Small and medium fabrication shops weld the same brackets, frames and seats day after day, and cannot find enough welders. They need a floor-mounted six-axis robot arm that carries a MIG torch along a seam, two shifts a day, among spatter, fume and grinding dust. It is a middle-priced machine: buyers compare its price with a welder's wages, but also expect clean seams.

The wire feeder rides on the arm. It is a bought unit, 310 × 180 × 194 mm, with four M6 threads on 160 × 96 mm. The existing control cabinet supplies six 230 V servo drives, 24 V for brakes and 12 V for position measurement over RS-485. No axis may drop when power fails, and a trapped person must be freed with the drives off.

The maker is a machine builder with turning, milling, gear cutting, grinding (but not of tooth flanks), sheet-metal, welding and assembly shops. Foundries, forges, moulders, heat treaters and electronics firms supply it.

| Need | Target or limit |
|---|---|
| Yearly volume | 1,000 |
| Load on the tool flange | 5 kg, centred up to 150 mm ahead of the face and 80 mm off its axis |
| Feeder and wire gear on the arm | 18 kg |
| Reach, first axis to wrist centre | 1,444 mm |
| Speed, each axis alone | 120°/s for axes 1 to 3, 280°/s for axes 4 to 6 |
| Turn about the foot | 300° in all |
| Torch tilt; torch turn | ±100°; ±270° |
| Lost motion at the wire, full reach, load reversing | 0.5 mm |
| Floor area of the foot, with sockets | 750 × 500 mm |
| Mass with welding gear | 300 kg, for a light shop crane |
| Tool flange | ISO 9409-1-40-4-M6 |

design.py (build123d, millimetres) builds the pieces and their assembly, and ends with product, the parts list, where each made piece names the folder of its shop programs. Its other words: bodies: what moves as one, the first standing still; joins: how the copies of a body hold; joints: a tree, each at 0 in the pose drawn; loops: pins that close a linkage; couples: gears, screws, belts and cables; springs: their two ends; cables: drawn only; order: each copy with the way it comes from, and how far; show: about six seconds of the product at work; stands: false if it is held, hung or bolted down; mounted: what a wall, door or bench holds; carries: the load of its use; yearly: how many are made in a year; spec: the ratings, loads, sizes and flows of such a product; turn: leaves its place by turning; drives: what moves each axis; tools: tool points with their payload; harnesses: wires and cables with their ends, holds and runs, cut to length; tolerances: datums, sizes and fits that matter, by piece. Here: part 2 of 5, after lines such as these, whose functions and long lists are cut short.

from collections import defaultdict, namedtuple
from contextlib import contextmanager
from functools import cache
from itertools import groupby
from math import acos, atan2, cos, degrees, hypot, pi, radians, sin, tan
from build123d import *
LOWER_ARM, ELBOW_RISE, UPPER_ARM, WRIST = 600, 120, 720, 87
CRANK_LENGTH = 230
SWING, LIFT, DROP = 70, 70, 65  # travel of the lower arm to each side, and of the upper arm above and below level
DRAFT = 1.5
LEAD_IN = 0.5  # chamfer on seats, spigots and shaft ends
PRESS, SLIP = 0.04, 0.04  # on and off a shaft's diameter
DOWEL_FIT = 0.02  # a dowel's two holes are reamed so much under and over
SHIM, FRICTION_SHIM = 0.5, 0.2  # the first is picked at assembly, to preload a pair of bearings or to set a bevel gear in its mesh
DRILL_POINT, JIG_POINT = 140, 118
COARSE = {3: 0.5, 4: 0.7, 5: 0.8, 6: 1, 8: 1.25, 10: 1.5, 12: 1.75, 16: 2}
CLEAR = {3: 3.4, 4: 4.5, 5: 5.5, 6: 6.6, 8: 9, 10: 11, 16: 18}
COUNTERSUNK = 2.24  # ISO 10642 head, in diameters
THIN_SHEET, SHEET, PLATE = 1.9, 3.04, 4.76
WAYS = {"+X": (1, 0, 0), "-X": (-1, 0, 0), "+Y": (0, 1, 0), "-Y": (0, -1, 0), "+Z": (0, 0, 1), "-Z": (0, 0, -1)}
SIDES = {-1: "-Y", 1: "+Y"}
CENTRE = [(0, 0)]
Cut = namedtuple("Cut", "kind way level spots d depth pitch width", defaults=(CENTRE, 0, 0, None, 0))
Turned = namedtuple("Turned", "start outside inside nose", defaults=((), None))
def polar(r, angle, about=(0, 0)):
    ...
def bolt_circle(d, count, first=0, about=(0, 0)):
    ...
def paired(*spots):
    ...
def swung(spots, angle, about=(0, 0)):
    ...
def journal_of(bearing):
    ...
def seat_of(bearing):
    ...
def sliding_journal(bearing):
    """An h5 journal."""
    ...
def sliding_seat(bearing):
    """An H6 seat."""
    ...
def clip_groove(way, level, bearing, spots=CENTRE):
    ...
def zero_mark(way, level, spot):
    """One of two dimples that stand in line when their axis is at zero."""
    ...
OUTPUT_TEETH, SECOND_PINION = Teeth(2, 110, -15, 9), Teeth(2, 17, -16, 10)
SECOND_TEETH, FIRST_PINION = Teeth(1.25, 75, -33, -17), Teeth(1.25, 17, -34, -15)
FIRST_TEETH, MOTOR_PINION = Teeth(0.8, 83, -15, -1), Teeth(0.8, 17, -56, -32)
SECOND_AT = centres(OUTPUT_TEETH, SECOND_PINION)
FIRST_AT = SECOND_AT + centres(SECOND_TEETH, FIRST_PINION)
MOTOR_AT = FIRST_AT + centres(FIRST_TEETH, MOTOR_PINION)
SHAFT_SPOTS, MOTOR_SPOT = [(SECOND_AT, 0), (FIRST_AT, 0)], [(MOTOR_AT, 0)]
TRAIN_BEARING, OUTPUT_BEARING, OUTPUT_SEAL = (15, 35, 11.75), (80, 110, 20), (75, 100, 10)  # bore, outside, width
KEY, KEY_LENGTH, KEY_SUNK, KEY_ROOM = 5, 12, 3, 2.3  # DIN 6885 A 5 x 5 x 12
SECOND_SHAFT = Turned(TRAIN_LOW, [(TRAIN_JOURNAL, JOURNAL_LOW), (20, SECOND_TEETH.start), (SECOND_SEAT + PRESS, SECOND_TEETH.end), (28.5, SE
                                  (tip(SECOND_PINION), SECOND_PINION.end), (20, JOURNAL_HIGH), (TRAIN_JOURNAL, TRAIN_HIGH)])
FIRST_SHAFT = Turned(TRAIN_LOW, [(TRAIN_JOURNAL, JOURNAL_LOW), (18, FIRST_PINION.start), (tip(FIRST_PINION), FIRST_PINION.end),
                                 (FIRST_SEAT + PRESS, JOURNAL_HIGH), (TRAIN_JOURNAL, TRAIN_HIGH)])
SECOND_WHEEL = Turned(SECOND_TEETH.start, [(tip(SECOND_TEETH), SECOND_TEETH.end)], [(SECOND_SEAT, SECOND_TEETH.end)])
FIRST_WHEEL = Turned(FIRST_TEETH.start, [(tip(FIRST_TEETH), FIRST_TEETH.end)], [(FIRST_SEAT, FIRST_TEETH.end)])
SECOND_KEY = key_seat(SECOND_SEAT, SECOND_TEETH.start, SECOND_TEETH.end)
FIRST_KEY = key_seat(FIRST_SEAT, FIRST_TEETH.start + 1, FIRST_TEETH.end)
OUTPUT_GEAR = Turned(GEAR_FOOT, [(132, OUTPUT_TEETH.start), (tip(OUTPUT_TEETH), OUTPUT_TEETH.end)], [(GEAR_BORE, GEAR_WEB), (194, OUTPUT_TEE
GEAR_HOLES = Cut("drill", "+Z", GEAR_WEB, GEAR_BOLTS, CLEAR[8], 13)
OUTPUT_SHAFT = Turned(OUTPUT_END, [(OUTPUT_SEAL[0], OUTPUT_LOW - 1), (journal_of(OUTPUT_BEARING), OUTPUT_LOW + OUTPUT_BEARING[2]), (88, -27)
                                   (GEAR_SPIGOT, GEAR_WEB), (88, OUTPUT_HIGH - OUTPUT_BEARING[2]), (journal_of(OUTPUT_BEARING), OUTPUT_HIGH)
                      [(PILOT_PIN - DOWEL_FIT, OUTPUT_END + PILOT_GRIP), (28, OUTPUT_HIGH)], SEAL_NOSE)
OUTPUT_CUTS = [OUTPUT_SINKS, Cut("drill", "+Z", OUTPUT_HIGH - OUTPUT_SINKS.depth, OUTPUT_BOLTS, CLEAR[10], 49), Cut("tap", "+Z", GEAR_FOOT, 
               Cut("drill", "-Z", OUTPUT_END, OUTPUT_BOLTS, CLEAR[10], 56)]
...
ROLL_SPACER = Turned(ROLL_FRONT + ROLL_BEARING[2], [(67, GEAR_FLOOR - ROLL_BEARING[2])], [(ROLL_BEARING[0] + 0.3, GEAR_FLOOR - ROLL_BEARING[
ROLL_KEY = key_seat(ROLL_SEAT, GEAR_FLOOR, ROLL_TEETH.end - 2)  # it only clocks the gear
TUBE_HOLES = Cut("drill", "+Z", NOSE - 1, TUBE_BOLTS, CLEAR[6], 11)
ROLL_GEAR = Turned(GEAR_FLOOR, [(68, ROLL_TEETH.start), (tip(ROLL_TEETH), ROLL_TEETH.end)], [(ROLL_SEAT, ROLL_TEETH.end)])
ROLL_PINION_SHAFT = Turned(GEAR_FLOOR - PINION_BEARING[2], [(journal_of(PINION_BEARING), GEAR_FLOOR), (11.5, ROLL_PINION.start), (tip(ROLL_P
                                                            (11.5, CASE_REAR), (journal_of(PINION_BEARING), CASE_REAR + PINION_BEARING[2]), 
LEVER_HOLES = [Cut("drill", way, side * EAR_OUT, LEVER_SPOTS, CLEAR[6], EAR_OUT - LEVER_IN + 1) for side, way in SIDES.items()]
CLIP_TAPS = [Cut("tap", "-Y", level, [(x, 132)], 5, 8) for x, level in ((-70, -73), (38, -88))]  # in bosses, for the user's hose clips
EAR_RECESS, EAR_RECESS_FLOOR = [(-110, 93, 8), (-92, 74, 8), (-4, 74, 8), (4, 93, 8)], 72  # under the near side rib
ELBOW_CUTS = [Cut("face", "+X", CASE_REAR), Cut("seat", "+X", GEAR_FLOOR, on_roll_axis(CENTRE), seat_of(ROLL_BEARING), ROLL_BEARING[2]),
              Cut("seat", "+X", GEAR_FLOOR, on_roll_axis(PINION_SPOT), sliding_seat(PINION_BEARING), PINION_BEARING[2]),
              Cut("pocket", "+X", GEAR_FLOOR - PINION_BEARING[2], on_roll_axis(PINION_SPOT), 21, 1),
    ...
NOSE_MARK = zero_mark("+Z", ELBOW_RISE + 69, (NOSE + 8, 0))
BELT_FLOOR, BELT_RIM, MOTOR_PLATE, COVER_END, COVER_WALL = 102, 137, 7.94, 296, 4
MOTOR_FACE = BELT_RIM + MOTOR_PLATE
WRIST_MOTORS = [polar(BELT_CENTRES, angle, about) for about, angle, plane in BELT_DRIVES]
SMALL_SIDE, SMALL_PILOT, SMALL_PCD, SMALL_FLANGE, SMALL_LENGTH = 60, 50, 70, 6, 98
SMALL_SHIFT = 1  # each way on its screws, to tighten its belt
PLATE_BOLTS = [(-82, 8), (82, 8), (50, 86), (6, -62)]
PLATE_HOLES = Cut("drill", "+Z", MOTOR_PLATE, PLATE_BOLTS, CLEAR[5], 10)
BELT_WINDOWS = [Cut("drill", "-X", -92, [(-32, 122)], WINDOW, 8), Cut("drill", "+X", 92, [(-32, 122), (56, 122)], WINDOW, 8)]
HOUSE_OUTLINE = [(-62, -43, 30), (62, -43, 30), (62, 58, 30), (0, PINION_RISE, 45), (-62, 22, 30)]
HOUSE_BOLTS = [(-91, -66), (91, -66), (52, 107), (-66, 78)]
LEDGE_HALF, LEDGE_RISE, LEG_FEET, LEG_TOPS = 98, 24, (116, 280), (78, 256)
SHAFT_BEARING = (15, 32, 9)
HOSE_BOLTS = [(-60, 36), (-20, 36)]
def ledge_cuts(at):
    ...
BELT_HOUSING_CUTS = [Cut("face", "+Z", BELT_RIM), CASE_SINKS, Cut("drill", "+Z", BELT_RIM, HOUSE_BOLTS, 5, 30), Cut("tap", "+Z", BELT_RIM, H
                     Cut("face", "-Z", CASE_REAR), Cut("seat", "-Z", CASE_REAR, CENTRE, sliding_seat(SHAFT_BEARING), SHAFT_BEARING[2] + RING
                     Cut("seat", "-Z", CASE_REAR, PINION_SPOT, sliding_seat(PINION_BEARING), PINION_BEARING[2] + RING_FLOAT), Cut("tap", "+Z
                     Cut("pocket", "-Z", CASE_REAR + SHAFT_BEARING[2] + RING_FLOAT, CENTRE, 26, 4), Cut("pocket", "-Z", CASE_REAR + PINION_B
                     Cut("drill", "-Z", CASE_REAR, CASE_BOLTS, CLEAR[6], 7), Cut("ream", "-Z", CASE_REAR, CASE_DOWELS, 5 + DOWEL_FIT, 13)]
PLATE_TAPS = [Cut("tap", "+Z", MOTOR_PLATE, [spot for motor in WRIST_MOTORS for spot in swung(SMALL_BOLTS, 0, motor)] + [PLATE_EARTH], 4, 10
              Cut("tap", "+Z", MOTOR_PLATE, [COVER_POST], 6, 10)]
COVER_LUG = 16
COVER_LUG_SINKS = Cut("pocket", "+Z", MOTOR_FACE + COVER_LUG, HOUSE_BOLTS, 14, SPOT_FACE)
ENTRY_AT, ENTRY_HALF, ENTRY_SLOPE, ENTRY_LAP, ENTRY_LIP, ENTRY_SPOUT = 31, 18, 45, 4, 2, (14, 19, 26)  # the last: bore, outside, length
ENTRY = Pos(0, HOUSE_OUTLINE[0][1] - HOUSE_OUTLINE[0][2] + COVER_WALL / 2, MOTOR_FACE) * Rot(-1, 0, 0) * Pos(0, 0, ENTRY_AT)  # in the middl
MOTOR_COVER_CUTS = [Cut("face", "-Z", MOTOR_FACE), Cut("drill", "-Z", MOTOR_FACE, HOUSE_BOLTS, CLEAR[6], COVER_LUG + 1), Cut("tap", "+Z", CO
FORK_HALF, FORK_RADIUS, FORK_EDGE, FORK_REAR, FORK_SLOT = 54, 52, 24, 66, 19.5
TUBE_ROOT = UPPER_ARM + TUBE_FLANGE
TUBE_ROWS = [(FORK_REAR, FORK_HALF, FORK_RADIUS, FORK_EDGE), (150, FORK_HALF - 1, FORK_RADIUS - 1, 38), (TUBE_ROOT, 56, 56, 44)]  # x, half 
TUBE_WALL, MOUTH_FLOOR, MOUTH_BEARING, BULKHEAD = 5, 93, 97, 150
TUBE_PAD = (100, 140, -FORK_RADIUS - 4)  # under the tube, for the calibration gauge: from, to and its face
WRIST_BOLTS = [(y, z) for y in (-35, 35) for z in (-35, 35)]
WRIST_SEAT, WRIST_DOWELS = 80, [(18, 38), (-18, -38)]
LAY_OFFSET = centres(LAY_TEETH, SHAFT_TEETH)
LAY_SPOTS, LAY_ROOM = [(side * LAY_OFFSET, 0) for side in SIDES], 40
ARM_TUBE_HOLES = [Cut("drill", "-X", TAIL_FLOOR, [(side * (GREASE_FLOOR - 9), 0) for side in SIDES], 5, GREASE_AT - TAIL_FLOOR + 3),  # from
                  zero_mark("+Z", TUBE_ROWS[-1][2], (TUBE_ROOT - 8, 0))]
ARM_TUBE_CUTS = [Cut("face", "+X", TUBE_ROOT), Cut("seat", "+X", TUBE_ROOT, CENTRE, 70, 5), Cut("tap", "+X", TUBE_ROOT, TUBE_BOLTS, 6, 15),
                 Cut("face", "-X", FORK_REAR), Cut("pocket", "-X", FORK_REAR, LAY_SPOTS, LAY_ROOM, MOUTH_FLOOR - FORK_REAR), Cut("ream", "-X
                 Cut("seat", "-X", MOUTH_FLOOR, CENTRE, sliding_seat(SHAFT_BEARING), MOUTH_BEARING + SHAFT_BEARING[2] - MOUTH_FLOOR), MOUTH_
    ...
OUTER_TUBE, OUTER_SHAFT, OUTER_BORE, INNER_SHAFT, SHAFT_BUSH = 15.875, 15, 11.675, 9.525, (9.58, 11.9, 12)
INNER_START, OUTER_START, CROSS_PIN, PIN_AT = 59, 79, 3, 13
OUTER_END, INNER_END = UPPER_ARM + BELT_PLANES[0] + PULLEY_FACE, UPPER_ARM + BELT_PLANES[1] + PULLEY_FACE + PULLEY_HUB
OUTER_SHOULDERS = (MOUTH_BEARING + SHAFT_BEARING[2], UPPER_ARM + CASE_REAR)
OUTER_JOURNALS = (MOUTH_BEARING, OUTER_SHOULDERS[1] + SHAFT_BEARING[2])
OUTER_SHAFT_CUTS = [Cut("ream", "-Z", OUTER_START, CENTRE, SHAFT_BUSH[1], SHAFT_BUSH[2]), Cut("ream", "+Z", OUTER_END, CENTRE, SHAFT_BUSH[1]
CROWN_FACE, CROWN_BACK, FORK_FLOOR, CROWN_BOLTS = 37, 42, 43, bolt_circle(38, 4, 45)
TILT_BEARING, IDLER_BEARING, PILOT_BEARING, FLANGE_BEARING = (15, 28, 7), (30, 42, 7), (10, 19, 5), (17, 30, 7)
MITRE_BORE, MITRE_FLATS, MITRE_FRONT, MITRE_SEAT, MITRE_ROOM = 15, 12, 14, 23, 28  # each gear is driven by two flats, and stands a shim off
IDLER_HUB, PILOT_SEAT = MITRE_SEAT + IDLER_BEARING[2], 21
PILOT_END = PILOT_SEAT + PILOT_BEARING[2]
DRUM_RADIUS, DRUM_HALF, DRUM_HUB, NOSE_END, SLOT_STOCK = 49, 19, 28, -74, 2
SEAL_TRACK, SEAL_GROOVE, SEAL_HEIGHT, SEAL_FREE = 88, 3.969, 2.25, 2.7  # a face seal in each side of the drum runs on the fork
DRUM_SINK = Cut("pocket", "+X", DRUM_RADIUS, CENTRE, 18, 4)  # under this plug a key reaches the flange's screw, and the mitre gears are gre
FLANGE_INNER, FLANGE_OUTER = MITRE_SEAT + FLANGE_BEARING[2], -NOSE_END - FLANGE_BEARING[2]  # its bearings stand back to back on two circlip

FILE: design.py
TILT_CUTS = [Cut("face", "+Y", CROWN_FACE), Cut("ream", "+Y", CROWN_FACE, CENTRE, TILT_BEARING[0], 10.5),
             Cut("tap", "+Y", CROWN_FACE, CROWN_BOLTS, 5, 12.5), Cut("face", "-Y", -IDLER_HUB),
             Cut("seat", "-Y", -IDLER_HUB, CENTRE, sliding_seat(IDLER_BEARING), IDLER_BEARING[2] + SHIM), Cut("pocket", "-Y", SHIM - MITRE_SEAT, CENTRE, 39.5, MITRE_SEAT - SHIM + PILOT_SEAT),
             Cut("seat", "-Y", PILOT_SEAT, CENTRE, seat_of(PILOT_BEARING), PILOT_BEARING[2]),
             *[cut for side, way in SIDES.items() for cut in (Cut("ring", way, side * (DRUM_HALF + SLOT_STOCK), CENTRE, SEAL_TRACK, SLOT_STOCK, width=26),
                                                              Cut("ring", way, side * DRUM_HALF, CENTRE, SEAL_TRACK, SEAL_HEIGHT - FORK_SLOT + DRUM_HALF, width=SEAL_GROOVE))],
             Cut("face", "-X", NOSE_END), Cut("seat", "-X", NOSE_END, CENTRE, seat_of(FLANGE_BEARING), 2 - NOSE_END - MITRE_SEAT),
             clip_groove("-X", -FLANGE_OUTER, FLANGE_BEARING), clip_groove("-X", -FLANGE_INNER - 1.3, FLANGE_BEARING),
             DRUM_SINK, Cut("tap", "+X", DRUM_RADIUS - DRUM_SINK.depth, CENTRE, 12, 21, 1.5)]
TRUNNION = Turned(CROWN_FACE - 10.5, [(TILT_BEARING[0] + PRESS, CROWN_FACE), (journal_of(TILT_BEARING), FORK_FLOOR + TILT_BEARING[2])])
IDLER_SHAFT = Turned(-PILOT_END, [(sliding_journal(PILOT_BEARING), MITRE_FRONT), (MITRE_BORE + PRESS / 2, MITRE_SEAT), (journal_of(IDLER_BEARING), IDLER_HUB), (33, IDLER_HUB + 1.5),
                                  (48, CROWN_FACE), (journal_of(TILT_BEARING), FORK_FLOOR + TILT_BEARING[2])])
GEAR_FLATS = [Cut("slot", way, side * MITRE_BORE / 2, [(-9, MITRE_SEAT - 5.2), (9, MITRE_SEAT - 5.2)], 10, (MITRE_BORE - MITRE_FLATS) / 2) for side, way in ((-1, "-X"), (1, "+X"))]


def cross_hole(at, across):
    return Cut("drill", "+X", across / 2, [(0, at)], CROSS_PIN, across + 0.5)


IDLER_TAPS = Cut("tap", "+Z", CROWN_FACE, CROWN_BOLTS, 5, 7.5)
FLANGE_BOLTS, FLANGE_DOWEL = bolt_circle(40, 4, 45), [(20, 0)]  # ISO 9409-1-40-4-M6
TOOL_FLANGE = Turned(MITRE_FRONT + 0.5, [(MITRE_BORE - SLIP / 2, MITRE_SEAT + 0.5), (sliding_journal(FLANGE_BEARING), -NOSE_END), (21, 2 - NOSE_END), (50, WRIST)], [(0, WRIST - 6), (25, WRIST)])
FLANGE_CUTS = [Cut("tap", "+Z", WRIST, FLANGE_BOLTS, 6, 12), Cut("ream", "+Z", WRIST, FLANGE_DOWEL, 6, 12)]
FLANGE_HOLES = [Cut("tap", "-Z", TOOL_FLANGE.start, CENTRE, 6, 15), zero_mark("-X", -25, (0, WRIST - 4.5))]
FLANGE_MARK = Cut("slot", "-X", NOSE_END, [(0, -22), (0, -26)], 5, 1.5)  # the flange's dimple stands at this notch when axis 6 is at zero
FLANGE_SPACER = Turned(FLANGE_INNER, [(20.5, FLANGE_OUTER)], [(FLANGE_BEARING[0] + 0.1, FLANGE_OUTER)])  # its length is picked to preload the bearings

# ---------------------------------------------------------------- torch, z out of the tool flange
DISC_TOP, SENSOR_SIDE, SENSOR_TOP, SENSOR_END, SENSOR_TURN = 11, 48, 48, 60, -25
SENSOR_BOLTS, CLAMP_BOLTS = bolt_circle(58, 4, 20), paired((-13, 9))
MOUNT_DISC = Turned(-3, [(25 - SLIP, 0), (70, DISC_TOP)])
DISC_SINKS = Cut("pocket", "+Z", DISC_TOP, FLANGE_BOLTS, 11, 6.5)
DISC_CUTS = [DISC_SINKS, Cut("drill", "+Z", DISC_TOP - 6.5, FLANGE_BOLTS, CLEAR[6], 5), Cut("ream", "+Z", DISC_TOP, FLANGE_DOWEL, 6 - DOWEL_FIT, 12), Cut("tap", "+Z", DISC_TOP, SENSOR_BOLTS, 4, 13)]
CLAMP_PIVOT, CLAMP_EYE, CLAMP_HALF, CLAMP_CHEEK, CLAMP_FOOT = (28, 100), 18, 20, -8, 8
TORCH_OFFSET, TORCH_TAIL, TORCH_NOSE, NECK_START, NECK_KNEE, NECK_RADIUS, NECK_ANGLE, NECK = 84, -18, 182, 206, 240, 150, 20, 17
CLAMP_CUTS = [Cut("drill", "-Y", -CLAMP_HALF, [CLAMP_PIVOT], CLEAR[8], 13), Cut("drill", "-Y", -CLAMP_HALF, [polar(13, 70, CLAMP_PIVOT)], CROSS_PIN, 13),
              Cut("drill", "-Z", SENSOR_END, CLAMP_BOLTS, CLEAR[6], CLAMP_FOOT + 1)]

# ---------------------------------------------------------------- wire feeder and its brackets, from the elbow axis
SHELF_TOP, SHELF_FRONT, SHELF_REAR, LEG_WIDTH = 247, 66, 268, 20
FEEDER_FRONT, FEEDER_REAR, FEEDER_NEAR, FEEDER_FAR, FEEDER_FLOOR, FEEDER_TOP = 62, 372, -104, 76, 256, 450
FEEDER_BOLTS = paired((88, 48), (248, 48))
FEEDER_OUTLET, OUTLET_END = (-58, 328), -150
HOSE_PLATE = (-170, 0, 22, 72)  # from and to, across and above axis 4
SIDE_PLATE_AT, SIDE_PLATE_END, SIDE_PLATE_LOW, SIDE_PLATE_HIGH, SIDE_PLATE_CORNER = -118, 210, 28, 100, 10
GLAND_AT, UNION_DEPTH = (156, 66), 20
NIPPLES, NIPPLE_LENGTH = [(128, z) for z in (55, 70, 85)], 12
NIPPLE_TAPS = Cut("tap", "-X", SIDE_PLATE_AT - PLATE, NIPPLES, 5, 7)


# ================================================================ features
def point(way, level, spot):
    place = list(spot)
    place.insert("XYZ".index(way[1]), level)
    return tuple(place)


def mouths(way, level, spots):
    """A place at each spot, with z pointing out of the metal."""
    return [Plane(point(way, level, spot), z_dir=WAYS[way]).location for spot in spots]


def floors(cut):
    return [mouth * Pos(0, 0, -cut.depth) for mouth in mouths(cut.way, cut.level, cut.spots)]


def pilot(cut):
    """Diameter and depth of the hole that is drilled for a feature."""
    if cut.kind == "tap":
        pitch = cut.pitch or COARSE[cut.d]
        return round(cut.d - pitch + 0.01, 1), cut.depth + 2 * pitch
    if cut.kind == "ream":
        return (round(cut.d - 0.2, 1) if cut.d < 13 else round(2 * cut.d - 0.8) / 2), cut.depth + 1
    return cut.d, cut.depth


def spun(profile, plane=Plane.XY):
    """The solid that a profile of (radius, height) sweeps about the plane's normal."""
    return plane * Solid.revolve(Face(Wire.make_polygon([(r, 0, z) for r, z in profile])), 360, Axis.Z)


def cutters(cut):
    r, depth = cut.d / 2, cut.depth
    if cut.kind == "face":
        return []
    if cut.kind == "slot":
        a, b = (Vector(point(cut.way, cut.level, spot)) for spot in cut.spots)
        floor = Plane(a, x_dir=b - a, z_dir=WAYS[cut.way]).offset(-depth)
        return [pad(floor, [(0, 0, r), ((b - a).length, 0, r)], depth + 0.1, 0)]
    if cut.kind == "ring":
        inner, outer = r - cut.width / 2, r + cut.width / 2
        return [mouth * spun([(inner, 0), (outer, 0), (outer, -depth), (inner, -depth)]) for mouth in mouths(cut.way, cut.level, cut.spots)]
    profile = [(0, 0), (r + LEAD_IN, 0), (r, -LEAD_IN), (r, -depth)] if cut.kind in ("seat", "ream") else [(0, 0), (r, 0), (r, -depth)]
    if cut.kind in ("seat", "pocket", "groove"):
        profile.append((0, -depth))
    elif cut.kind == "dimple":
        profile.append((0, -depth - r / tan(radians(JIG_POINT / 2))))
    else:
        d, deep = pilot(cut)
        profile += [(d / 2, -depth), (d / 2, -deep)] * (cut.kind != "drill") + [(0, -deep - d / 2 / tan(radians(DRILL_POINT / 2)))]
    tool = spun(profile)
    return [mouth * tool for mouth in mouths(cut.way, cut.level, cut.spots)]


def machine(*cuts):
    for cut in cuts:
        if cut.kind != "face":
            add(cutters(cut), mode=Mode.SUBTRACT)


def hull(circles):
    """The face inside a band round circles (x, y, radius) that are listed anticlockwise."""
    if len(circles) == 1:
        return Pos(*circles[0][:2]) * Face(Wire.make_circle(circles[0][2]))
    pairs = list(zip(circles, circles[1:] + circles[:1]))
    normals = [atan2(b[1] - a[1], b[0] - a[0]) - acos((a[2] - b[2]) / hypot(b[0] - a[0], b[1] - a[1])) for a, b in pairs]
    rim = lambda c, t: (c[0] + c[2] * cos(t), c[1] + c[2] * sin(t))
    edges = []
    for (a, b), before, after in zip(pairs, normals[-1:] + normals, normals):
        middle = before + (after - before) % (2 * pi) / 2
        edges += [Edge.make_three_point_arc(rim(a, before), rim(a, middle), rim(a, after)), Edge.make_line(rim(a, after), rim(b, after))]
    return Face(Wire(edges))


def oblong(x0, x1, y0, y1, r):
    return [(x0 + r, y0 + r, r), (x1 - r, y0 + r, r), (x1 - r, y1 - r, r), (x0 + r, y1 - r, r)]


def pad(plane, circles, height, draft=DRAFT, edge=0):
    """A boss that rises from the plane (or sinks, if the height is negative), with draft and a rounded far edge."""
    way = plane.z_dir * height
    with BuildPart() as boss:
        face = plane * hull(circles)
        extrude(face if height > 0 else -face, amount=abs(height), taper=draft)
        if edge:
            fillet(boss.faces().sort_by(Axis(plane.origin, way))[-1].edges(), edge)
    return boss.part


def side_pad(side, start, circles, end, draft=DRAFT, edge=0):
    """A boss with its outline in x and z, from one distance off the middle plane to another."""
    return pad(Plane.XZ.offset(-side * start), circles, -side * (end - start), draft, edge)


def blend(casting, radius):
    """Fillets the hollow corners that the last feature has made."""
    sides = defaultdict(list)
    for face in casting.faces():
        for edge in face.edges():
            sides[edge].append((face, edge))

    def hollow(edge):
        (one, along), (other, _) = sides[edge]
        return one.normal_at(edge @ 0.5).cross(along % 0.5).dot(other.normal_at(edge @ 0.5)) > 0.25

    fillet([edge for edge in casting.edges(Select.NEW) if len(sides[edge]) == 2 and hollow(edge)], radius)


def peg(d, start, end, spots=CENTRE, plane=Plane.XY, mode=Mode.ADD):
    add([Solid.make_cylinder(d / 2, end - start, Plane(plane.from_local_coords((*spot, start)), plane.x_dir, plane.z_dir)) for spot in spots], mode=mode)


def block(x0, x1, y0, y1, z0, z1):
    return Solid.make_box(x1 - x0, y1 - y0, z1 - z0, Plane((x0, y0, z0)))


def contour(start, steps, inside=False):
    """(radius, z) along the steps of a turned piece, with a lead-in at each edge that stands out."""
    out, points = -1 if inside else 1, []
    for k, (d, end) in enumerate(steps):
        r, ends = d / 2, []
        for other, z, way in ((k - 1, start, 1), (k + 1, end, -1)):
            rise = out * (r - steps[other][0] / 2) if 0 <= other < len(steps) else r
            size = LEAD_IN if r and (rise == r or rise > (10 if inside else 0.95)) else 0
            ends += [(r - out * size, z), (r, z + way * size)][::way] if size else [(r, z)]
        points, start = points + ends, end
    return points


def profiles(shape):
    outside, inside = contour(shape.start, shape.outside), contour(shape.start, shape.inside or [(0, shape.outside[-1][1])], True)
    if shape.nose:
        (d, slope), r = shape.nose, outside[1][0]
        outside[:2] = (d / 2, shape.start), (r, round(shape.start + (r - d / 2) / tan(radians(slope)), 1))
    return outside, inside


def turn(shape, *grooves):
    outside, inside = profiles(shape)
    add(spun(outside + inside[::-1]))
    for d, start, end in grooves:
        add(spun([(d / 2, start), (d / 2 + 4, start), (d / 2 + 4, end), (d / 2, end)]), mode=Mode.SUBTRACT)


def half_tooth(module, count, r, backlash):
    """Half the angle that a 20 degree involute tooth covers at a radius."""
    involute = lambda angle: tan(angle) - angle
    base = module * count / 2 * cos(radians(20))
    return (pi / 2 - backlash / module) / count + involute(radians(20)) - involute(acos(min(base / r, 1)))


def hob(teeth):
    m, count = teeth.module, teeth.count
    root, top = m * (count / 2 - 1.25), m * (count / 2 + 1.1)
    foot = max(root, m * count / 2 * cos(radians(20)))
    radii = foot, (foot + top) / 2, top
    at = lambda r, k, side: (r * cos(turned := 2 * pi * k / count + side * half_tooth(m, count, r, teeth.play)), r * sin(turned), teeth.start)
    edges = []
    for k in range(count):
        for side in (-1, 1):
            edges.append(Edge.make_three_point_arc(*(at(r, k, side) for r in radii)))
            if foot > root:
                edges.append(Edge.make_line(at(root, k, side), at(foot, k, side)))
        edges += [Edge.make_line(at(top, k, -1), at(top, k, 1)), Edge.make_line(at(root, k, 1), at(root, k + 1, -1))]
    gaps = Face(Wire.make_circle(top + m, Plane.XY.offset(teeth.start)), [Wire(edges)])
    extrude(gaps, amount=teeth.end - teeth.start, dir=(0, 0, 1), mode=Mode.SUBTRACT)


def keyway(shape):
    add(block(0, shape.inside[0][0] / 2 + KEY_ROOM, -KEY / 2, KEY / 2, shape.start, shape.outside[-1][1]), mode=Mode.SUBTRACT)


def fold(plane, start, first, angle, radius, second, thick, width):
    """A bent strip, seen edge on in the plane: it runs along x from start, on its inner face, and bends toward y."""
    with BuildPart() as strip:
        with BuildSketch(plane):
            with BuildLine():
                knee = (start[0] + first, start[1] + radius)
                ends = [polar(second, angle, polar(r, angle - 90, knee)) for r in (radius, radius + thick)]
                for r, end in zip((radius, radius + thick), ends):
                    Line((start[0], knee[1] - r), (knee[0], knee[1] - r))
                    CenterArc(knee, r, -90, angle)
                    Line(polar(r, angle - 90, knee), end)
                Line(*ends)
                Line(start, (start[0], start[1] - thick))
            make_face()
        extrude(amount=width / 2, both=True)
    return strip.part


# ================================================================ base and waist
def hatch_outline(inset=0):
    return oblong(HATCH_FRONT + inset, HATCH_REAR - inset, inset - HATCH_HALF, HATCH_HALF - inset, 6)


@cache
def base_room():
    """Open to the floor, to the connector plate, to the hatch and, for the harness, to the waist"""
    sole, ceiling = Plane.XY.offset(BASE_SOLE), BASE_TOP - BASE_WALL
    with BuildPart() as room:
        add(pad(sole, [(0, 0, BASE_RADIUS - BASE_WALL)], ceiling - BASE_SOLE, 3, 6))
        add(pad(sole, oblong(60, BASE_REAR - 20, BASE_WALL - BASE_HALF, BASE_HALF - BASE_WALL, 14), ceiling - BASE_SOLE - 2, 3, 6))
        add(pad(sole, oblong(300, BASE_REAR + 30, -PANEL_OPENING, PANEL_OPENING, 10), PANEL_TOP - 5 - BASE_SOLE, 2, 5))
        for x, y, r, foot in ((0, 0, 80, 96), (-STOP_RADIUS - 4, 0, 22, 80), *[(*spot, 11, BASE_POST_FOOT) for spot in (*BASE_POSTS, BASE_EARTH)]):
            add(pad(Plane.XY.offset(ceiling + 1), [(x, y, r)], foot - ceiling - 1, 5), mode=Mode.SUBTRACT)
        add([pad(Plane.XY.offset(90), opening, 60, 3) for opening in ([(0, 0, 38)], hatch_outline(HATCH_RIM))])
    return room.part


@cache
def base_casting():
    sole = Plane.XY.offset(BASE_SOLE)
    with BuildPart() as base:
        add(pad(sole, [(0, 0, BASE_RADIUS)], BASE_TOP - BASE_SOLE, 3, 10))
        add(pad(sole, oblong(40, BASE_REAR + 60, -BASE_HALF, BASE_HALF, 24), BASE_TOP - BASE_SOLE - 2, 3, 10))
        add(pad(Plane.XY.offset(BASE_TOP), [(0, 0, 136)], BASE_BOSS - BASE_TOP - 4, 20, 3))
        add(pad(Plane.XY.offset(BASE_TOP), [(0, 0, 76)], BASE_BOSS - BASE_TOP, 5))
        blend(base, 4)
        for side in SIDES:  # buttresses to the rear feet
            add(pad(sole, [(20, side * 150, 72), (230, side * 100, 40), (140, side * 176, 30)][::side], 89 - BASE_SOLE, 10, 8))
            blend(base, 4)
        for x, y in FLOOR_BOLTS:
            add(pad(sole, [(x * 0.7, y * 0.6, 62), (x, y, 25)], FOOT_TOP - BASE_SOLE, 3, 4))
            blend(base, 6)
        add(pad(Plane.XY.offset(HATCH_SEAT - 10), hatch_outline(-1), 10, 3))
        add(base_room(), mode=Mode.SUBTRACT)
        for x, y in FLOOR_BOLTS:
            add(pad(sole, [(x, y, 21)], -BASE_SOLE, 5))
    return base.part


def make_base():
    with BuildPart() as base:
        add(base_casting())
        split(bisect_by=Plane.YZ.offset(BASE_REAR), keep=Keep.BOTTOM)
        machine(FLOOR_HOLES, FLOOR_SEATS, *BASE_CUTS, *BASE_HOLES)
    return base.part


def hatch_blank():
    with BuildSketch() as blank:
        add(hull(hatch_outline()))
        with Locations(*HATCH_BOLTS):
            Circle(CLEAR[5] / 2, mode=Mode.SUBTRACT)
    return blank.sketch


def make_base_hatch():
    with BuildPart() as hatch:
        extrude(hatch_blank(), amount=SHEET)
    return hatch.part


def make_hatch_gasket():
    with BuildPart() as gasket:
        extrude(hatch_blank(), amount=GASKET)
        add(pad(Plane.XY, hatch_outline(HATCH_RIM), GASKET, 0), mode=Mode.SUBTRACT)
    return gasket.part


def floor_plate_outline():
    with BuildSketch() as outline:
        Circle(BASE_RADIUS - 1)
        add(hull(oblong(60, BASE_REAR, 1 - BASE_HALF, BASE_HALF - 1, 6)))
        add([hull([(0.9 * x, 0.9 * y, 14), (x, y, 8)]) for x, y in SOLE_BOLTS[:-2]])
        with Locations(*SOLE_BOLTS):
            Circle(CLEAR[4] / 2, mode=Mode.SUBTRACT)
    return outline.sketch


def make_floor_plate():
    with BuildPart() as plate:
        extrude(floor_plate_outline(), amount=THIN_SHEET)
        machine(FLOOR_PLATE_TAPS)
    return plate.part


def make_stop_pin():
    with BuildPart() as pin:
        turn(STOP_PIN)
    return pin.part


def panel_outline():
    with BuildSketch() as panel:
        add(hull(oblong(-PANEL_HALF, PANEL_HALF, BASE_SOLE - THIN_SHEET, PANEL_TOP, 6)))
        with Locations(POWER_AT):
            RectangleRounded(66, 35, 2, mode=Mode.SUBTRACT)
        with Locations(SIGNAL_AT, *RELEASE_SPOTS):
            Circle(BARREL_HOLE / 2, mode=Mode.SUBTRACT)
        with Locations(*POWER_BOLTS):
            Circle(CLEAR[4] / 2, mode=Mode.SUBTRACT)
        with Locations(*PANEL_BOLTS):
            Circle(CLEAR[6] / 2, mode=Mode.SUBTRACT)
    return panel.sketch


def make_connector_plate():
    with BuildPart() as plate:
        extrude(panel_outline(), amount=SHEET)
        machine(PANEL_TAP, GUARD_TAPS)
    return plate.part


def button_guard_outline():
    across, heights = zip(*RELEASE_SPOTS)
    with BuildSketch() as outline:
        add(hull(oblong(min(across) - GUARD_RIM, max(across) + GUARD_RIM, GUARD_FOOT, max(heights) + GUARD_RIM, GUARD_RIM)))
        with Locations(SIGNAL_AT):
            Circle(12, mode=Mode.SUBTRACT)  # room for the signal plug
        with Locations(*RELEASE_SPOTS[1::3]):
            SlotCenterToCenter(max(across) - min(across), GUARD_SLOT, mode=Mode.SUBTRACT)
        with Locations(*GUARD_BOLTS):
            Circle(CLEAR[4] / 2, mode=Mode.SUBTRACT)
    return outline.sketch


def make_button_guard():
    with BuildPart() as guard:
        extrude(button_guard_outline(), amount=SHEET)
    return guard.part


def make_measuring_board():
    with BuildPart() as board:
        with BuildSketch():
            Rectangle(*BOARD_SIZE)
            with Locations(*BOARD_BOLTS):
                Circle(BOARD_HOLE / 2, mode=Mode.SUBTRACT)
        extrude(amount=BOARD_THICK)
    return board.part


def make_waist_hub():
    with BuildPart() as hub:
        turn(WAIST_HUB)
        machine(HUB_HOLES)
    return hub.part


def make_cable_sleeve():
    with BuildPart() as sleeve:
        turn(CABLE_SLEEVE)
    return sleeve.part


def sleeve_lid_outline(keep):
    with BuildSketch() as outline:
        Circle(LID_RADIUS)
        add([hull([(0.7 * x, 0.7 * y, 14), (x, y, 7)]) for x, y in LID_BOLTS])
        with Locations(GROMMET_AT):
            Circle(GROMMET[1] / 2, mode=Mode.SUBTRACT)
        with Locations(*LID_BOLTS, *swung(GUIDE_BOLTS, GUIDE_TURN)):
            Circle(CLEAR[4] / 2, mode=Mode.SUBTRACT)
        split(bisect_by=Plane.ZX.offset(GROMMET_AT[1]), keep=keep)
    return outline.sketch


def make_sleeve_lid():
    with BuildPart() as lid:
        extrude(sleeve_lid_outline(Keep.TOP), amount=SHEET)
    return lid.part


def make_lid_segment():
    with BuildPart() as segment:
        extrude(sleeve_lid_outline(Keep.BOTTOM), amount=SHEET)
    return segment.part


def make_cable_guide():
    knee, leg = GUIDE_BACK + SHEET + SHEET_BEND, DECK - GUIDE_FOOT - 2 * (SHEET + SHEET_BEND)
    with BuildPart() as guide:
        for side, end, face in ((1, GUIDE_TOE, GUIDE_FOOT + SHEET), (-1, GUIDE_TAB, DECK - SHEET)):
            add(fold(Plane((end, 0, face), x_dir=(-1, 0, 0), z_dir=(0, side, 0)), (0, 0), end - knee, 90, SHEET_BEND, leg / 2, SHEET, GUIDE_WIDTH))
        add(block(GUIDE_TOE - GUIDE_WIDTH, GUIDE_TOE, 0, GUIDE_HORN, GUIDE_FOOT, GUIDE_FOOT + SHEET))  # the harness leaves this horn on a tangent
        machine(GUIDE_TAPS)
    return guide.part


def waist_pan_room():
    top = Plane.XY.offset(PAN_TOP)
    with BuildPart() as room:
        add(pad(top, [(0, 0, WAIST_BEARING[1] / 2 - 2)], 2 - WAIST_BEARING[2], 3))
        add(pad(top, [(0, 0, WAIST_SEAL[1] / 2 - 2)], PAN_FOOT - PAN_TOP, 3))
    return room.part


@cache
def waist_pan_casting():
    top = Plane.XY.offset(PAN_TOP)
    with BuildPart() as pan:
        add(pad(top, WAIST_OUTLINE, PAN_LOBE - PAN_TOP, 3, 3))
        add(pad(top, [(0, 0, 138)], PAN_FOOT - PAN_TOP, 3, 5))
        blend(pan, 6)
        add(pad(top, swung([(120, 0, 19), (STOP_RADIUS, 0, 17)], -WAIST_SWING), PAN_FOOT + 7 - PAN_TOP, 3, 3))  # meets the stop pin just past the range
        blend(pan, 6)
        add([pad(Plane.XY.offset(RING_FOOT), [(*spot, 17)], PAN_FOOT - RING_BOSS - RING_FOOT, 20, 2) for spot in RING_BOLTS])
        blend(pan, 3)
        add(waist_pan_room(), mode=Mode.SUBTRACT)
    return pan.part

def make_waist_pan():
    with BuildPart() as pan:
        add(waist_pan_casting())
        machine(*PAN_CUTS, PAN_DRAIN_SINK, PAN_MARK)
        add(carried(Rot(0, 0, RIM_TURN), cutters(RIM_TAP)), mode=Mode.SUBTRACT)
    return pan.part


# ================================================================ frame and gearboxes
@cache
def frame_skin():
    with BuildPart() as frame:
        with BuildSketch(Plane.XY.offset(PAN_TOP)):  # the bowl flares forward from the waist into the two legs
            RectangleRounded(285, 285, 141)
        with BuildSketch(Plane.XY.offset(385)):
            with Locations((-84, 0)):
                RectangleRounded(316, 296, 84)
        loft(ruled=True)
        add(pad(Plane.XY.offset(PAN_TOP), on_waist(WAIST_OUTLINE), DECK - PAN_TOP, 2, 4))
        with BuildSketch(Plane.XZ) as trough:
            Polygon((-146, DECK), (200, DECK), (200, 400), (-300, 400), (-300, 254), (-170, 284), align=None)
            fillet(trough.vertices().sort_by_distance((-170, 284))[0], 14)
        extrude(amount=FORK_GAP, both=True, mode=Mode.SUBTRACT)
        add(side_pad(1, ROD_SIDE, [(*spot, ROD_EYE + ROD_ROOM) for spot in CRANK_LOW], FORK_GAP, 0), mode=Mode.SUBTRACT)
        deck = Plane.XY.offset(DECK - 2)
        add(pad(deck, on_waist(oblong(MOTOR_AT - 52, MOTOR_AT + 52, -52, 52, 12)), WAIST_PAD - DECK + 2, 5))
        blend(frame, 4)
        add(pad(deck, on_waist([(SECOND_AT, 0, 27), (FIRST_AT, 0, 27)]), 5.5, 20))
        for side in SIDES:
            add(side_pad(side, SEAM, on_cheek(CASE_OUTLINE), FORK_GAP, 0, 26))
            for lug in (swung(oblong(-30, 30, -49, 13, 12), 0, ANCHOR_SPOT), on_cheek(oblong(*CLAMP_LUG))):
                add(side_pad(side, TAB_OUT, lug, TAB_IN, 0))
                blend(frame, 4)
            add(side_pad(side, TAB_IN, [(*ANCHOR_SPOT, 11)], SPRING_HALF + ROLLER_ROOM / 2, 5))
    return frame.part


@cache
def gear_room(side):
    """The oil-filled room of one shoulder gearbox"""
    floor = SEAM + CASE_FLOOR
    with BuildPart() as room:
        add(side_pad(side, SEAM, on_cheek([(u, v, r - 9) for u, v, r in CASE_OUTLINE]), floor, DRAFT, CASE_COVE))
        bosses = [[(u, v, RIM_BOSS), (*polar(16, degrees(atan2(v, u - min(max(u, 0), MOTOR_AT))), (u, v)), RIM_BOSS)] for u, v in COVER_BOLTS + [(u, -side * v) for u, v in COVER_DOWELS]]
        add([side_pad(side, floor, on_cheek(boss), SEAM) for boss in bosses], mode=Mode.SUBTRACT)
        add(side_pad(side, floor, [(*SHOULDER_SPOT, 69)], SEAM + OUTPUT_BOSS, 5), mode=Mode.SUBTRACT)
        add(side_pad(side, floor, on_cheek([(*spot, 27) for spot in SHAFT_SPOTS]), SEAM + TRAIN_BOSS, 5), mode=Mode.SUBTRACT)
        add(side_pad(side, floor, [(*DAMPERS[side], DAMPER_SEAT + 2)], DAMPER_BOSS, 5), mode=Mode.SUBTRACT)
        add(side_pad(side, SEAM, [(*SHOULDER_SPOT, OUTPUT_SEAL[1] / 2 - 3)], FORK_GAP, 0))
    return room.part


@cache
def waist_room():
    """The oil-filled room of the waist gears"""
    with BuildPart() as room:
        add(pad(Plane.XY.offset(PAN_TOP), on_waist([(0, 0, 118), (MOTOR_AT, 0, 32)]), WAIST_ROOF - PAN_TOP, DRAFT, 5))
        add(side_pad(1, 20, [(*spot, ROD_EYE + 14) for spot in CRANK_LOW[:2]], 120, 0), mode=Mode.SUBTRACT)  # under the dip in the deck
        peg(84, PAN_TOP, DECK)
    return room.part


@cache
def frame_casting():
    with BuildPart() as frame:
        add(frame_skin())
        add([gear_room(-1), gear_room(1), waist_room()], mode=Mode.SUBTRACT)
    return frame.part


def make_frame():
    with BuildPart() as frame:
        add(frame_casting())
        machine(PAN_HOLES, *DECK_TAPS, *FRAME_CUTS)
    return frame.part


def make_damper_pin():
    with BuildPart() as pin:
        turn(DAMPER_PIN)
    return pin.part


def gearbox_cover_room():
    with BuildPart() as room:
        add(pad(Plane.XY, [(0, 0, 116), (MOTOR_AT, 0, 34)], COVER_ROOM, 3))
        add(pad(Plane.XY, [(0, 0, OUTPUT_BEARING[1] / 2 - 2)], HUB_TOP, 2))
    return room.part


@cache
def gearbox_cover_casting():
    with BuildPart() as cover:
        add(pad(Plane.XY, CASE_OUTLINE, COVER_HEIGHT, 3, 13))
        add(spun([(0, 15), (122, 15), (122, COVER_HEIGHT - 1), (HUB_RADIUS - 4, 30), (0, 30)]))  # the crown
        add(pad(Plane.XY, [(0, 0, HUB_RADIUS + 2)], HUB_TOP, 2))
        blend(cover, 6)
        add([pad(Plane.XY, [(*spot, 11)], HUB_TOP, 3) for spot in CAP_BOLTS])
        blend(cover, 6)
        add(pad(Plane.XY, [(60, 0, 42), (SECOND_AT, 0, 36)], 41, 6, 8))
        blend(cover, 3)
        add(pad(Plane.XY, [(SECOND_AT, 0, 28), (FIRST_AT, 0, 28)], MOTOR_PAD - 3, 3, 3))
        blend(cover, 3)
        add(pad(Plane.XY, oblong(MOTOR_AT - 54, MOTOR_AT + 54, -54, 54, 14), MOTOR_PAD, 3))
        blend(cover, 4)
        add([pad(Plane.XY, [(*spot, 15)], MOTOR_PAD, 6) for spot in OIL_PLUGS])
        blend(cover, 6)
        for side in SIDES:  # ribs from the hub to the motor pad
            add(pad(Plane.XY, [(46, side * 62, 8), (180, side * 62, 8)], 28, 6, 4))
            blend(cover, 3)
        add(gearbox_cover_room(), mode=Mode.SUBTRACT)
    return cover.part


def make_gearbox_cover():
    with BuildPart() as cover:
        add(gearbox_cover_casting())
        machine(COVER_HOLES, *COVER_CUTS, COVER_SINKS, CAP_SEAT, COVER_PINION_HOLE, OIL_PORTS, DRAIN_SINKS, DRAIN_PORTS)
    return cover.part


def make_bearing_cap():
    with BuildPart() as cap:
        turn(BEARING_CAP, CAP_GROOVE)
        machine(*CAP_CUTS)
    return cap.part


def make_output_gear():
    with BuildPart() as gear:
        turn(OUTPUT_GEAR)
        machine(GEAR_HOLES)
        hob(OUTPUT_TEETH)
    return gear.part


def make_output_shaft():
    with BuildPart() as shaft:
        turn(OUTPUT_SHAFT)
        machine(*OUTPUT_CUTS)
    return shaft.part


def make_second_shaft():
    with BuildPart() as shaft:
        turn(SECOND_SHAFT)
        machine(SECOND_KEY)
        hob(SECOND_PINION)
    return shaft.part


def make_first_shaft():
    with BuildPart() as shaft:
        turn(FIRST_SHAFT)
        machine(FIRST_KEY)
        hob(FIRST_PINION)
    return shaft.part


def make_second_wheel():
    with BuildPart() as wheel:
        turn(SECOND_WHEEL)
        keyway(SECOND_WHEEL)
        hob(SECOND_TEETH)
    return wheel.part


def make_first_wheel():
    with BuildPart() as wheel:
        turn(FIRST_WHEEL)
        keyway(FIRST_WHEEL)
        hob(FIRST_TEETH)
    return wheel.part


def make_lifting_lug():
    """x runs up from the screws, z outward."""
    knee = polar(PLATE_BEND + PLATE, LUG_SPLAY - 90, (LUG_KNEE, PLATE + PLATE_BEND))
    leg = Plane(Pos(knee[0], 0, knee[1]) * Rot(0, -LUG_SPLAY, 0))
    with BuildPart() as lug:
        add(fold(Plane.XZ, (LUG_FOOT, PLATE), LUG_KNEE - LUG_FOOT, LUG_SPLAY, PLATE_BEND, LUG_LEG, PLATE, LUG_WIDTH))
        peg(CLEAR[8], 0, PLATE, [(v, u) for u, v in LUG_BOLTS], mode=Mode.SUBTRACT)
        peg(LUG_EYE, -1, PLATE + 1, [(LUG_LEG - 26, 0)], leg, Mode.SUBTRACT)
    return lug.part


# ================================================================ lower arm, linkage and springs
def stop_nose(angle):
    """Outline of a nose that meets a damper"""
    return swung([(30, 0, 22), (DAMPER_REACH, 0, NOSE_TIP)], angle)


@cache
def lower_arm_skin():
    with BuildPart() as arm:
        for side in SIDES:
            add(side_pad(side, 0, [(ARM_FRONT + 16, 20, 16), (ARM_REAR - 16, 20, 16), (ARM_REAR - 16, ARM_LIP, 16), (0, LOWER_ARM, ARM_HEAD), (ARM_FRONT + 16, ARM_LIP, 16)], ARM_HALF, edge=9))
            add(side_pad(side, 0, [ARM_HUB, (ARM_FRONT + 22, 96, 20)], ARM_HALF + 1, edge=4))
            add(side_pad(side, 0, oblong(ARM_FRONT - 4, -30, ARM_LIP - 16, ARM_LIP - 4, 5), ARM_HALF + 1.5, edge=2))  # bead under the mouth
        add(side_pad(-1, 0, [(0, 0, 58)], ARM_FACE, 2))
        blend(arm, 6)
        add([side_pad(-1, 0, stop_nose(DAMPER_ANGLES[-1] + way * (SWING + OVERRUN + NOSE_LEAD)), ARM_FACE - 2, 1, 2) for way in SIDES])
        add(side_pad(1, 0, oblong(PAD_FACE.level, -80, -22, 38, 4), ARM_HALF - 3, edge=1.5))  # pad for the calibration gauge
        add(side_pad(-1, 0, [(-88, 32, 7), (-30, 20, 10), (-20, 40, 10), (-52, 94, 7)], ARM_HALF + 17, 2, 2))  # buttress from the flange to the front wall
        add(side_pad(1, ARM_HALF + 1, oblong(HUB_FLAT, 90, -70, 70, 5), ROD_SIDE), mode=Mode.SUBTRACT)
        add(side_pad(1, ARM_HALF, [(*EYE_FOLDED, ROD_EYE + ROD_ROOM)], ROD_SIDE, edge=3), mode=Mode.SUBTRACT)
    return arm.part


@cache
def lower_arm_room():
    """Hollow from end to end, open under the hub and between the prongs."""
    half = ARM_HALF - ARM_WALL
    sections = ((0, half), (PRONG_ROOT, half), (ARM_LIP - 5, PRONG_IN), (ARM_LIP + 24, PRONG_IN))
    with BuildPart() as room:
        loft([Plane.XY.offset(z) * hull(oblong(ARM_FRONT + ARM_WALL + 1, ARM_REAR - ARM_WALL - 1, -y, y, 6)) for z, y in sections], ruled=True)
        add(side_pad(1, -half, [(*ARM_HUB[:2], ARM_HUB[2] - ARM_WALL - 2)], half, 0))
        add(side_pad(-1, half, [(*ARM_HUB[:2], 116)], 40, 45), mode=Mode.SUBTRACT)  # a thicker wall behind the flange
        add(side_pad(1, -40, [(-62, -104, 12), (76, -104, 12), (76, 62, 12), (20, 62, 12), (-62, -40, 12)], 40, 0))
        add(side_pad(1, ROD_SIDE, oblong(0, 76, -46, 46, 5), half, 0))  # the rim ends square at the flat
        add(side_pad(1, half, [(0, 0, 42)], HUB_BOSS, 40), mode=Mode.SUBTRACT)  # round the far bearing
        add(pad(Plane.YZ.offset(ARM_FRONT - 22), oblong(-PRONG_IN, PRONG_IN, ARM_LIP + 4, LOWER_ARM + 64, MOUTH_CORNER), ARM_REAR - ARM_FRONT + 54, 0))
        add([side_pad(1, half, [(*spot, 24)], 18, 5) for spot in ARM_DAMPERS], mode=Mode.SUBTRACT)
        add(side_pad(1, half, [(*EYE_FOLDED, ROD_EYE + ROD_ROOM + ARM_WALL)], ROD_SIDE - ARM_WALL, edge=ARM_WALL), mode=Mode.SUBTRACT)  # behind the dent
    return room.part


def elbow_bridge():
    """It flares into both prongs, and carries the stub shafts"""
    flank = [(0, PRONG_IN + 1), (BRIDGE_RADIUS + 7, PRONG_IN + 1), (BRIDGE_RADIUS, PRONG_IN - 6)]
    with BuildPart() as bridge:
        add(spun([(r, -y) for r, y in flank] + flank[::-1], Plane.XZ.shift_origin((0, 0, LOWER_ARM))))
        add(pad(Plane.XY.offset(LOWER_ARM - 50), oblong(BRIDGE_BACK, 50, -CABLE_WAY, CABLE_WAY, 5), 100, 0), mode=Mode.SUBTRACT)
        fillet(bridge.edges(Select.NEW), 3)
    return bridge.part


@cache
def lower_arm_casting():
    with BuildPart() as arm:
        add(lower_arm_skin())
        add(lower_arm_room() - elbow_bridge(), mode=Mode.SUBTRACT)
    return arm.part


def make_lower_arm():
    with BuildPart() as arm:
        add(lower_arm_casting())
        machine(PAD_FACE, ARM_PILOT, *ARM_CUTS)
    return arm.part


def harness_rail_outline():
    (_, middle, top) = ARM_POSTS
    with BuildSketch() as outline:
        add(hull([(*spot, RAIL_HALF) for spot in (RAIL_GRIP, top, middle)]))
        with Locations(*ARM_POSTS):
            Circle(CLEAR[6] / 2, mode=Mode.SUBTRACT)
    return outline.sketch


def make_harness_rail():
    with BuildPart() as rail:
        extrude(harness_rail_outline(), amount=THIN_SHEET)
    return rail.part


@cache
def crank_casting():
    with BuildPart() as crank:
        add(pad(Plane.XY.offset(LEVER_IN), [(0, 0, 46), (CRANK_LENGTH, 0, 19)], 20, 3, 4))
        add([pad(Plane.XY.offset(LEVER_IN), [boss], ARM_FACE - LEVER_IN, 3) for boss in ((0, 0, 50), (CRANK_LENGTH, 0, 22))])
        blend(crank, 6)
        add(pad(Plane.XY.offset(LEVER_IN), stop_nose(DROP + OVERRUN + NOSE_LEAD - DAMPER_ANGLES[1]), 20, 3, 4))
        blend(crank, 4)
    return crank.part


def make_crank():
    with BuildPart() as crank:
        add(crank_casting())
        machine(*CRANK_CUTS)
    return crank.part


@cache
def tie_rod_casting():
    with BuildPart() as rod:
        for side in SIDES:
            add(pad(Plane.XY, [(*spot, ROD_SHANK) for spot in ROD_EYES], side * (ROD_HALF - 1), 3, 5))
            add([pad(Plane.XY, [(x, 0, ROD_EYE), (*spot, 15)], side * ROD_HALF, 3, 2) for x, spot in zip((0, LOWER_ARM), ROD_HOLES.spots)])
    return rod.part


def make_tie_rod():
    with BuildPart() as rod:
        add(tie_rod_casting())
        machine(ROD_HOLES, *ROD_CUTS)
    return rod.part


def make_rod_pin():
    with BuildPart() as pin:
        turn(ROD_PIN, CLIP_GROOVE)
    return pin.part


def make_stub_shaft():
    with BuildPart() as shaft:
        turn(STUB_SHAFT, *STUB_RELIEFS)
        machine(STUB_TAP, *STUB_FLATS)
    return shaft.part


def make_hook_roller():
    with BuildPart() as roller:
        turn(HOOK_ROLLER, HOOK_GROOVE)
    return roller.part


def make_balancing_spring():
    mean = SPRING_OUTSIDE - SPRING_WIRE
    coils = (mean - SPRING_WIRE / 2, SPRING_LENGTH - mean + SPRING_WIRE / 2)
    with BuildPart() as spring:
        with BuildSketch(Plane.XY.offset(mean / 2)):
            with Locations((mean / 2, 0)):
                Circle(SPRING_WIRE / 2)
        revolve(axis=Axis((0, 0, mean / 2), (0, 1, 0)), revolution_arc=255)  # the hook
        peg(SPRING_WIRE - 1, -mean / 2, -4, [(0, mean)], Plane.YZ)  # where the last coil turns in to it
        split(bisect_by=Plane.XY)  # the fitted length ends in the middle of the wire
        mirror(about=Plane.XY.offset(SPRING_LENGTH / 2))
        with BuildSketch(Plane.XZ):  # the close-wound coils
            with Locations((mean / 2, SPRING_LENGTH / 2)):
                SlotOverall(coils[1] - coils[0], SPRING_WIRE, rotation=90)
        revolve(axis=Axis.Z)
    return spring.part


# ================================================================ upper arm
ROLL_PLANE = Plane.YZ.shift_origin((0, 0, ELBOW_RISE))


@cache
def elbow_skin():
    with BuildPart() as housing:
        add(spun([(0, NOSE), (65, NOSE), (69, NOSE + 4), (69, NOSE + 18), (63, NOSE + 24), (66, -40), (70, 0), (84, CASE_FRONT + 8), (0, CASE_FRONT + 8)], ROLL_PLANE))
        add(Pos(0, 0, ELBOW_RISE) * Solid.make_loft([Wire.make_circle(r, Plane.YZ.offset(x).shift_origin((x, 0, z))) for x, z, r in ((-50, 30, 30), (CASE_FRONT + 14, 66, 39))]))
        blend(housing, 5)
        add(pad(ROLL_PLANE.offset(CASE_REAR), GEAR_CASE, CASE_FRONT - CASE_REAR, 0, 12))
        blend(housing, 5)
        add([side_pad(-1, -tap.level - 17, swung([(-22, -2, 9), (0, 0, 12)], 0, *tap.spots), -tap.level, 10, 3) for tap in CLIP_TAPS])
        for side in SIDES:
            add(side_pad(side, LEVER_IN, [(-128, 96, 12), (0, 0, 50), (56, 92, 22)], EAR_OUT, edge=5))
            add(side_pad(side, LEVER_IN, [(0, 0, 42), (CRANK_LENGTH if side > 0 else 170, 0, 24), (70, 18, 24)], EAR_OUT, edge=5))  # the far lever takes the tie rod
            add(side_pad(side, EAR_OUT, [(0, 0, 33)], EAR_BOSS, 26))
            add(side_pad(side, 40, [(-132, 110, 6), (CASE_FRONT + 20, 110, 6)], EAR_OUT + 2, edge=2))  # side rib
            add(side_pad(side, 0, [(-120, 92, 10), (-96, 68, 10), (50, 68, 10), (50, 96, 10)], LEVER_IN + 6))  # saddle between the ears
        add(side_pad(-1, EAR_OUT, EAR_RECESS, EAR_RECESS_FLOOR, 15, 3), mode=Mode.SUBTRACT)
    return housing.part


@cache
def elbow_room():
    """Room for the tubular shaft and its gears"""
    with BuildPart() as room:
        add(spun([(0, NOSE), (39, NOSE), (39, NOSE + 38), (56, NOSE + 52), (60, 0), (60, 16), (39, 28), (39, CASE_REAR), (0, CASE_REAR)], ROLL_PLANE))
        add(pad(ROLL_PLANE.offset(CASE_REAR), [(0, 0, 72), (0, PINION_RISE, 28)], GEAR_FLOOR - CASE_REAR, DRAFT, 3))
    return room.part


@cache
def elbow_housing_casting():
    with BuildPart() as housing:
        add(elbow_skin())
        add(elbow_room(), mode=Mode.SUBTRACT)
    return housing.part


def make_elbow_housing():
    with BuildPart() as housing:
        add(elbow_housing_casting())
        machine(*LEVER_HOLES, *ELBOW_CUTS, NOSE_MARK, *CLIP_TAPS)
    return housing.part


def make_ear_cap():
    with BuildPart() as cap:
        turn(EAR_CAP)
    return cap.part


def make_tubular_shaft():
    with BuildPart() as shaft:
        turn(TUBULAR_SHAFT, TUBULAR_RELIEF)
        machine(ROLL_KEY)
        with Locations(*mouths(*TUBE_HOLES[1:4])):
            CounterSinkHole(TUBE_HOLES.d / 2, COUNTERSUNK * 3, TUBE_HOLES.depth, 90)
    return shaft.part


def make_roll_spacer():
    with BuildPart() as spacer:
        turn(ROLL_SPACER)
    return spacer.part


def make_roll_gear():
    with BuildPart() as gear:
        turn(ROLL_GEAR)
        keyway(ROLL_GEAR)
        hob(ROLL_TEETH)
    return gear.part


def make_roll_pinion():
    with BuildPart() as pinion:
        turn(ROLL_PINION_SHAFT)
        hob(ROLL_PINION)
    return pinion.part


def ledges(plane, height, reach):
    return [pad(plane, [(side * 76, LEDGE_RISE - 14, 8), (side * (reach - 8), LEDGE_RISE - 12, 8), (side * (reach - 8), LEDGE_RISE + 12, 8), (side * 66, LEDGE_RISE + 16, 8)][::side], height, 1)
            for side in SIDES]


def belt_room():
    with BuildPart() as room:
        add(pad(Plane.XY.offset(BELT_RIM), [(x, y, r - 5) for x, y, r in HOUSE_OUTLINE], BELT_FLOOR - BELT_RIM))
        add([pad(Plane.XY.offset(BELT_FLOOR), [(x, y, 7), (1.2 * x, 1.2 * y, 9)], BELT_RIM - BELT_FLOOR) for x, y in PLATE_BOLTS], mode=Mode.SUBTRACT)
    return room.part


@cache
def belt_housing_casting():
    rim = Plane.XY.offset(BELT_RIM)
    with BuildPart() as housing:
        add(pad(rim, HOUSE_OUTLINE, CASE_REAR - BELT_RIM, 1))
        add(pad(rim, [(0, 0, 88)], CASE_REAR - BELT_RIM, 1))
        add([pad(rim, [(x * 0.8, y * 0.8, 10), (x, y, 8)], CASE_REAR + 18 - BELT_RIM, 1) for x, y in HOUSE_BOLTS])
        add(ledges(rim, CASE_REAR - BELT_RIM, LEDGE_HALF + 3))
        add(belt_room(), mode=Mode.SUBTRACT)
    return housing.part


def make_belt_housing():
    with BuildPart() as housing:
        add(belt_housing_casting())
        machine(*BELT_HOUSING_CUTS, *BELT_WINDOWS, *ledge_cuts(LEG_FEET[0]))
    return housing.part


def motor_plate_outline():
    with BuildSketch() as outline:
        add(hull(HOUSE_OUTLINE))
        add([hull([(x * 0.8, y * 0.8, 10), (x, y, 9)]) for x, y in HOUSE_BOLTS])
        Circle(15, mode=Mode.SUBTRACT)
        with Locations(*WRIST_MOTORS):
            Circle(SMALL_PILOT / 2 + SMALL_SHIFT, mode=Mode.SUBTRACT)
        with Locations(*HOUSE_BOLTS):
            Circle(CLEAR[6] / 2, mode=Mode.SUBTRACT)
    return outline.sketch


def make_motor_plate():
    with BuildPart() as plate:
        extrude(motor_plate_outline(), amount=MOTOR_PLATE)
        machine(PLATE_HOLES, *PLATE_TAPS)
    return plate.part


def entry_notch(half, thick):
    """A slab in the shape of the cover's notch, about the harness."""
    with BuildPart() as slab:
        with BuildSketch(Plane.XZ):
            Circle(half)
            Rectangle(2 * half, ENTRY_AT + 1, align=(Align.CENTER, Align.MAX))
        extrude(amount=thick / 2, both=True)
        split(bisect_by=Plane(ENTRY.inverse() * Pos(0, 0, MOTOR_FACE)))
    return slab.part

def make_harness_gland():
    """z runs along the harness."""
    (bore, outside, length), wall = ENTRY_SPOUT, Rot(ENTRY_SLOPE, 0, 0)
    with BuildPart() as gland:
        add(wall * entry_notch(ENTRY_HALF + ENTRY_LAP, COVER_WALL + 2 * ENTRY_LIP))
        add(wall * entry_notch(ENTRY_HALF + 2 * ENTRY_LAP, COVER_WALL - 0.4), mode=Mode.SUBTRACT)  # the lips grip the wall
        add(wall * entry_notch(ENTRY_HALF + 0.2, COVER_WALL))
        peg(outside, -length / 2, length / 2)
        peg(bore, -length, length, mode=Mode.SUBTRACT)
    return gland.part


def motor_room():
    with BuildPart() as room:
        add(pad(Plane.XY.offset(MOTOR_FACE), [(x, y, r - COVER_WALL) for x, y, r in HOUSE_OUTLINE], COVER_END - COVER_WALL - MOTOR_FACE, 1, 4))
        add([pad(Plane.XY.offset(COVER_END - 1), [(*spot, 8)], -10, 5) for spot in HOSE_BOLTS], mode=Mode.SUBTRACT)
        add(ENTRY * entry_notch(ENTRY_HALF, 4 * COVER_WALL))
    return room.part


@cache
def motor_cover_casting():
    rim, depth = Plane.XY.offset(MOTOR_FACE), COVER_END - MOTOR_FACE
    with BuildPart() as cover:
        add(pad(rim, HOUSE_OUTLINE, depth, 1, 8))
        add([pad(rim, [(x * 0.8, y * 0.8, 10), (x, y, 8)], COVER_LUG, 1) for x, y in HOUSE_BOLTS])
        add(ledges(rim, depth - 2, LEDGE_HALF + 4))
        add(motor_room(), mode=Mode.SUBTRACT)
    return cover.part


def make_motor_cover():
    with BuildPart() as cover:
        add(motor_cover_casting())
        machine(*MOTOR_COVER_CUTS, COVER_LUG_SINKS, *ledge_cuts(LEG_FEET[1]))
    return cover.part


def tube_section(x, half, high, corner):
    lean = half * tan(radians(DRAFT))
    with BuildSketch(Plane.YZ.offset(x)) as section:
        Polygon((0, -high), (half, lean - high), (half, high - lean), (0, high), (-half, high - lean), (-half, lean - high), align=None)
        fillet([v for v in section.vertices() if abs(v.X) > 1], corner)
    return section.sketch


@cache
def arm_tube_skin():
    with BuildPart() as tube:
        loft([tube_section(*row) for row in TUBE_ROWS], ruled=True)
        add([side_pad(side, 0, oblong(*TUBE_PAD, -40, 5), 12, 3, 2) for side in SIDES])
    return tube.part


@cache
def arm_tube_room():
    """Gear room in the mouth, bulkhead, hollow length and root flange"""
    (_, half, high, corner), (_, root_half, root_high, root_corner) = TUBE_ROWS[1:]
    with BuildPart() as room:
        add(pad(Plane.YZ.offset(FORK_REAR), [(side * (LAY_OFFSET - 2), 0, LAY_ROOM / 2 - 1) for side in SIDES], MOUTH_FLOOR - FORK_REAR, 0, 2))
        peg(27, MOUTH_FLOOR, BULKHEAD, plane=Plane.YZ)
        loft([tube_section(BULKHEAD, half - TUBE_WALL, high - TUBE_WALL, corner - TUBE_WALL),
              tube_section(TUBE_ROOT - 22, root_half - TUBE_WALL, root_high - TUBE_WALL, root_corner - TUBE_WALL)], ruled=True)
        peg(64, TUBE_ROOT - 22, TUBE_ROOT, plane=Plane.YZ)
    return room.part


def screw_pockets():
    return [side_pad(1 if y > 0 else -1, abs(y) - 6.5, [(WRIST_SEAT + 2, z - 5.5, 2), (WRIST_SEAT + 30, z, 7.5), (WRIST_SEAT + 2, z + 5.5, 2)], FORK_HALF + 14, 0) for y, z in WRIST_BOLTS]


@cache
def arm_tube_casting():
    with BuildPart() as tube:
        add(arm_tube_skin())
        add([arm_tube_room(), *screw_pockets()], mode=Mode.SUBTRACT)
    return tube.part


def make_arm_tube():
    with BuildPart() as tube:
        add(arm_tube_casting())
        machine(*ARM_TUBE_CUTS, *ARM_TUBE_HOLES)
    return tube.part


def make_outer_drive_shaft():
    with BuildPart() as shaft:
        peg(OUTER_SHAFT, OUTER_START, OUTER_END)
        peg(journal_of(SHAFT_BEARING), *OUTER_JOURNALS)
        peg(OUTER_TUBE, *OUTER_SHOULDERS)
        peg(OUTER_BORE, OUTER_START, OUTER_END, mode=Mode.SUBTRACT)
        machine(*OUTER_SHAFT_CUTS)
    return shaft.part
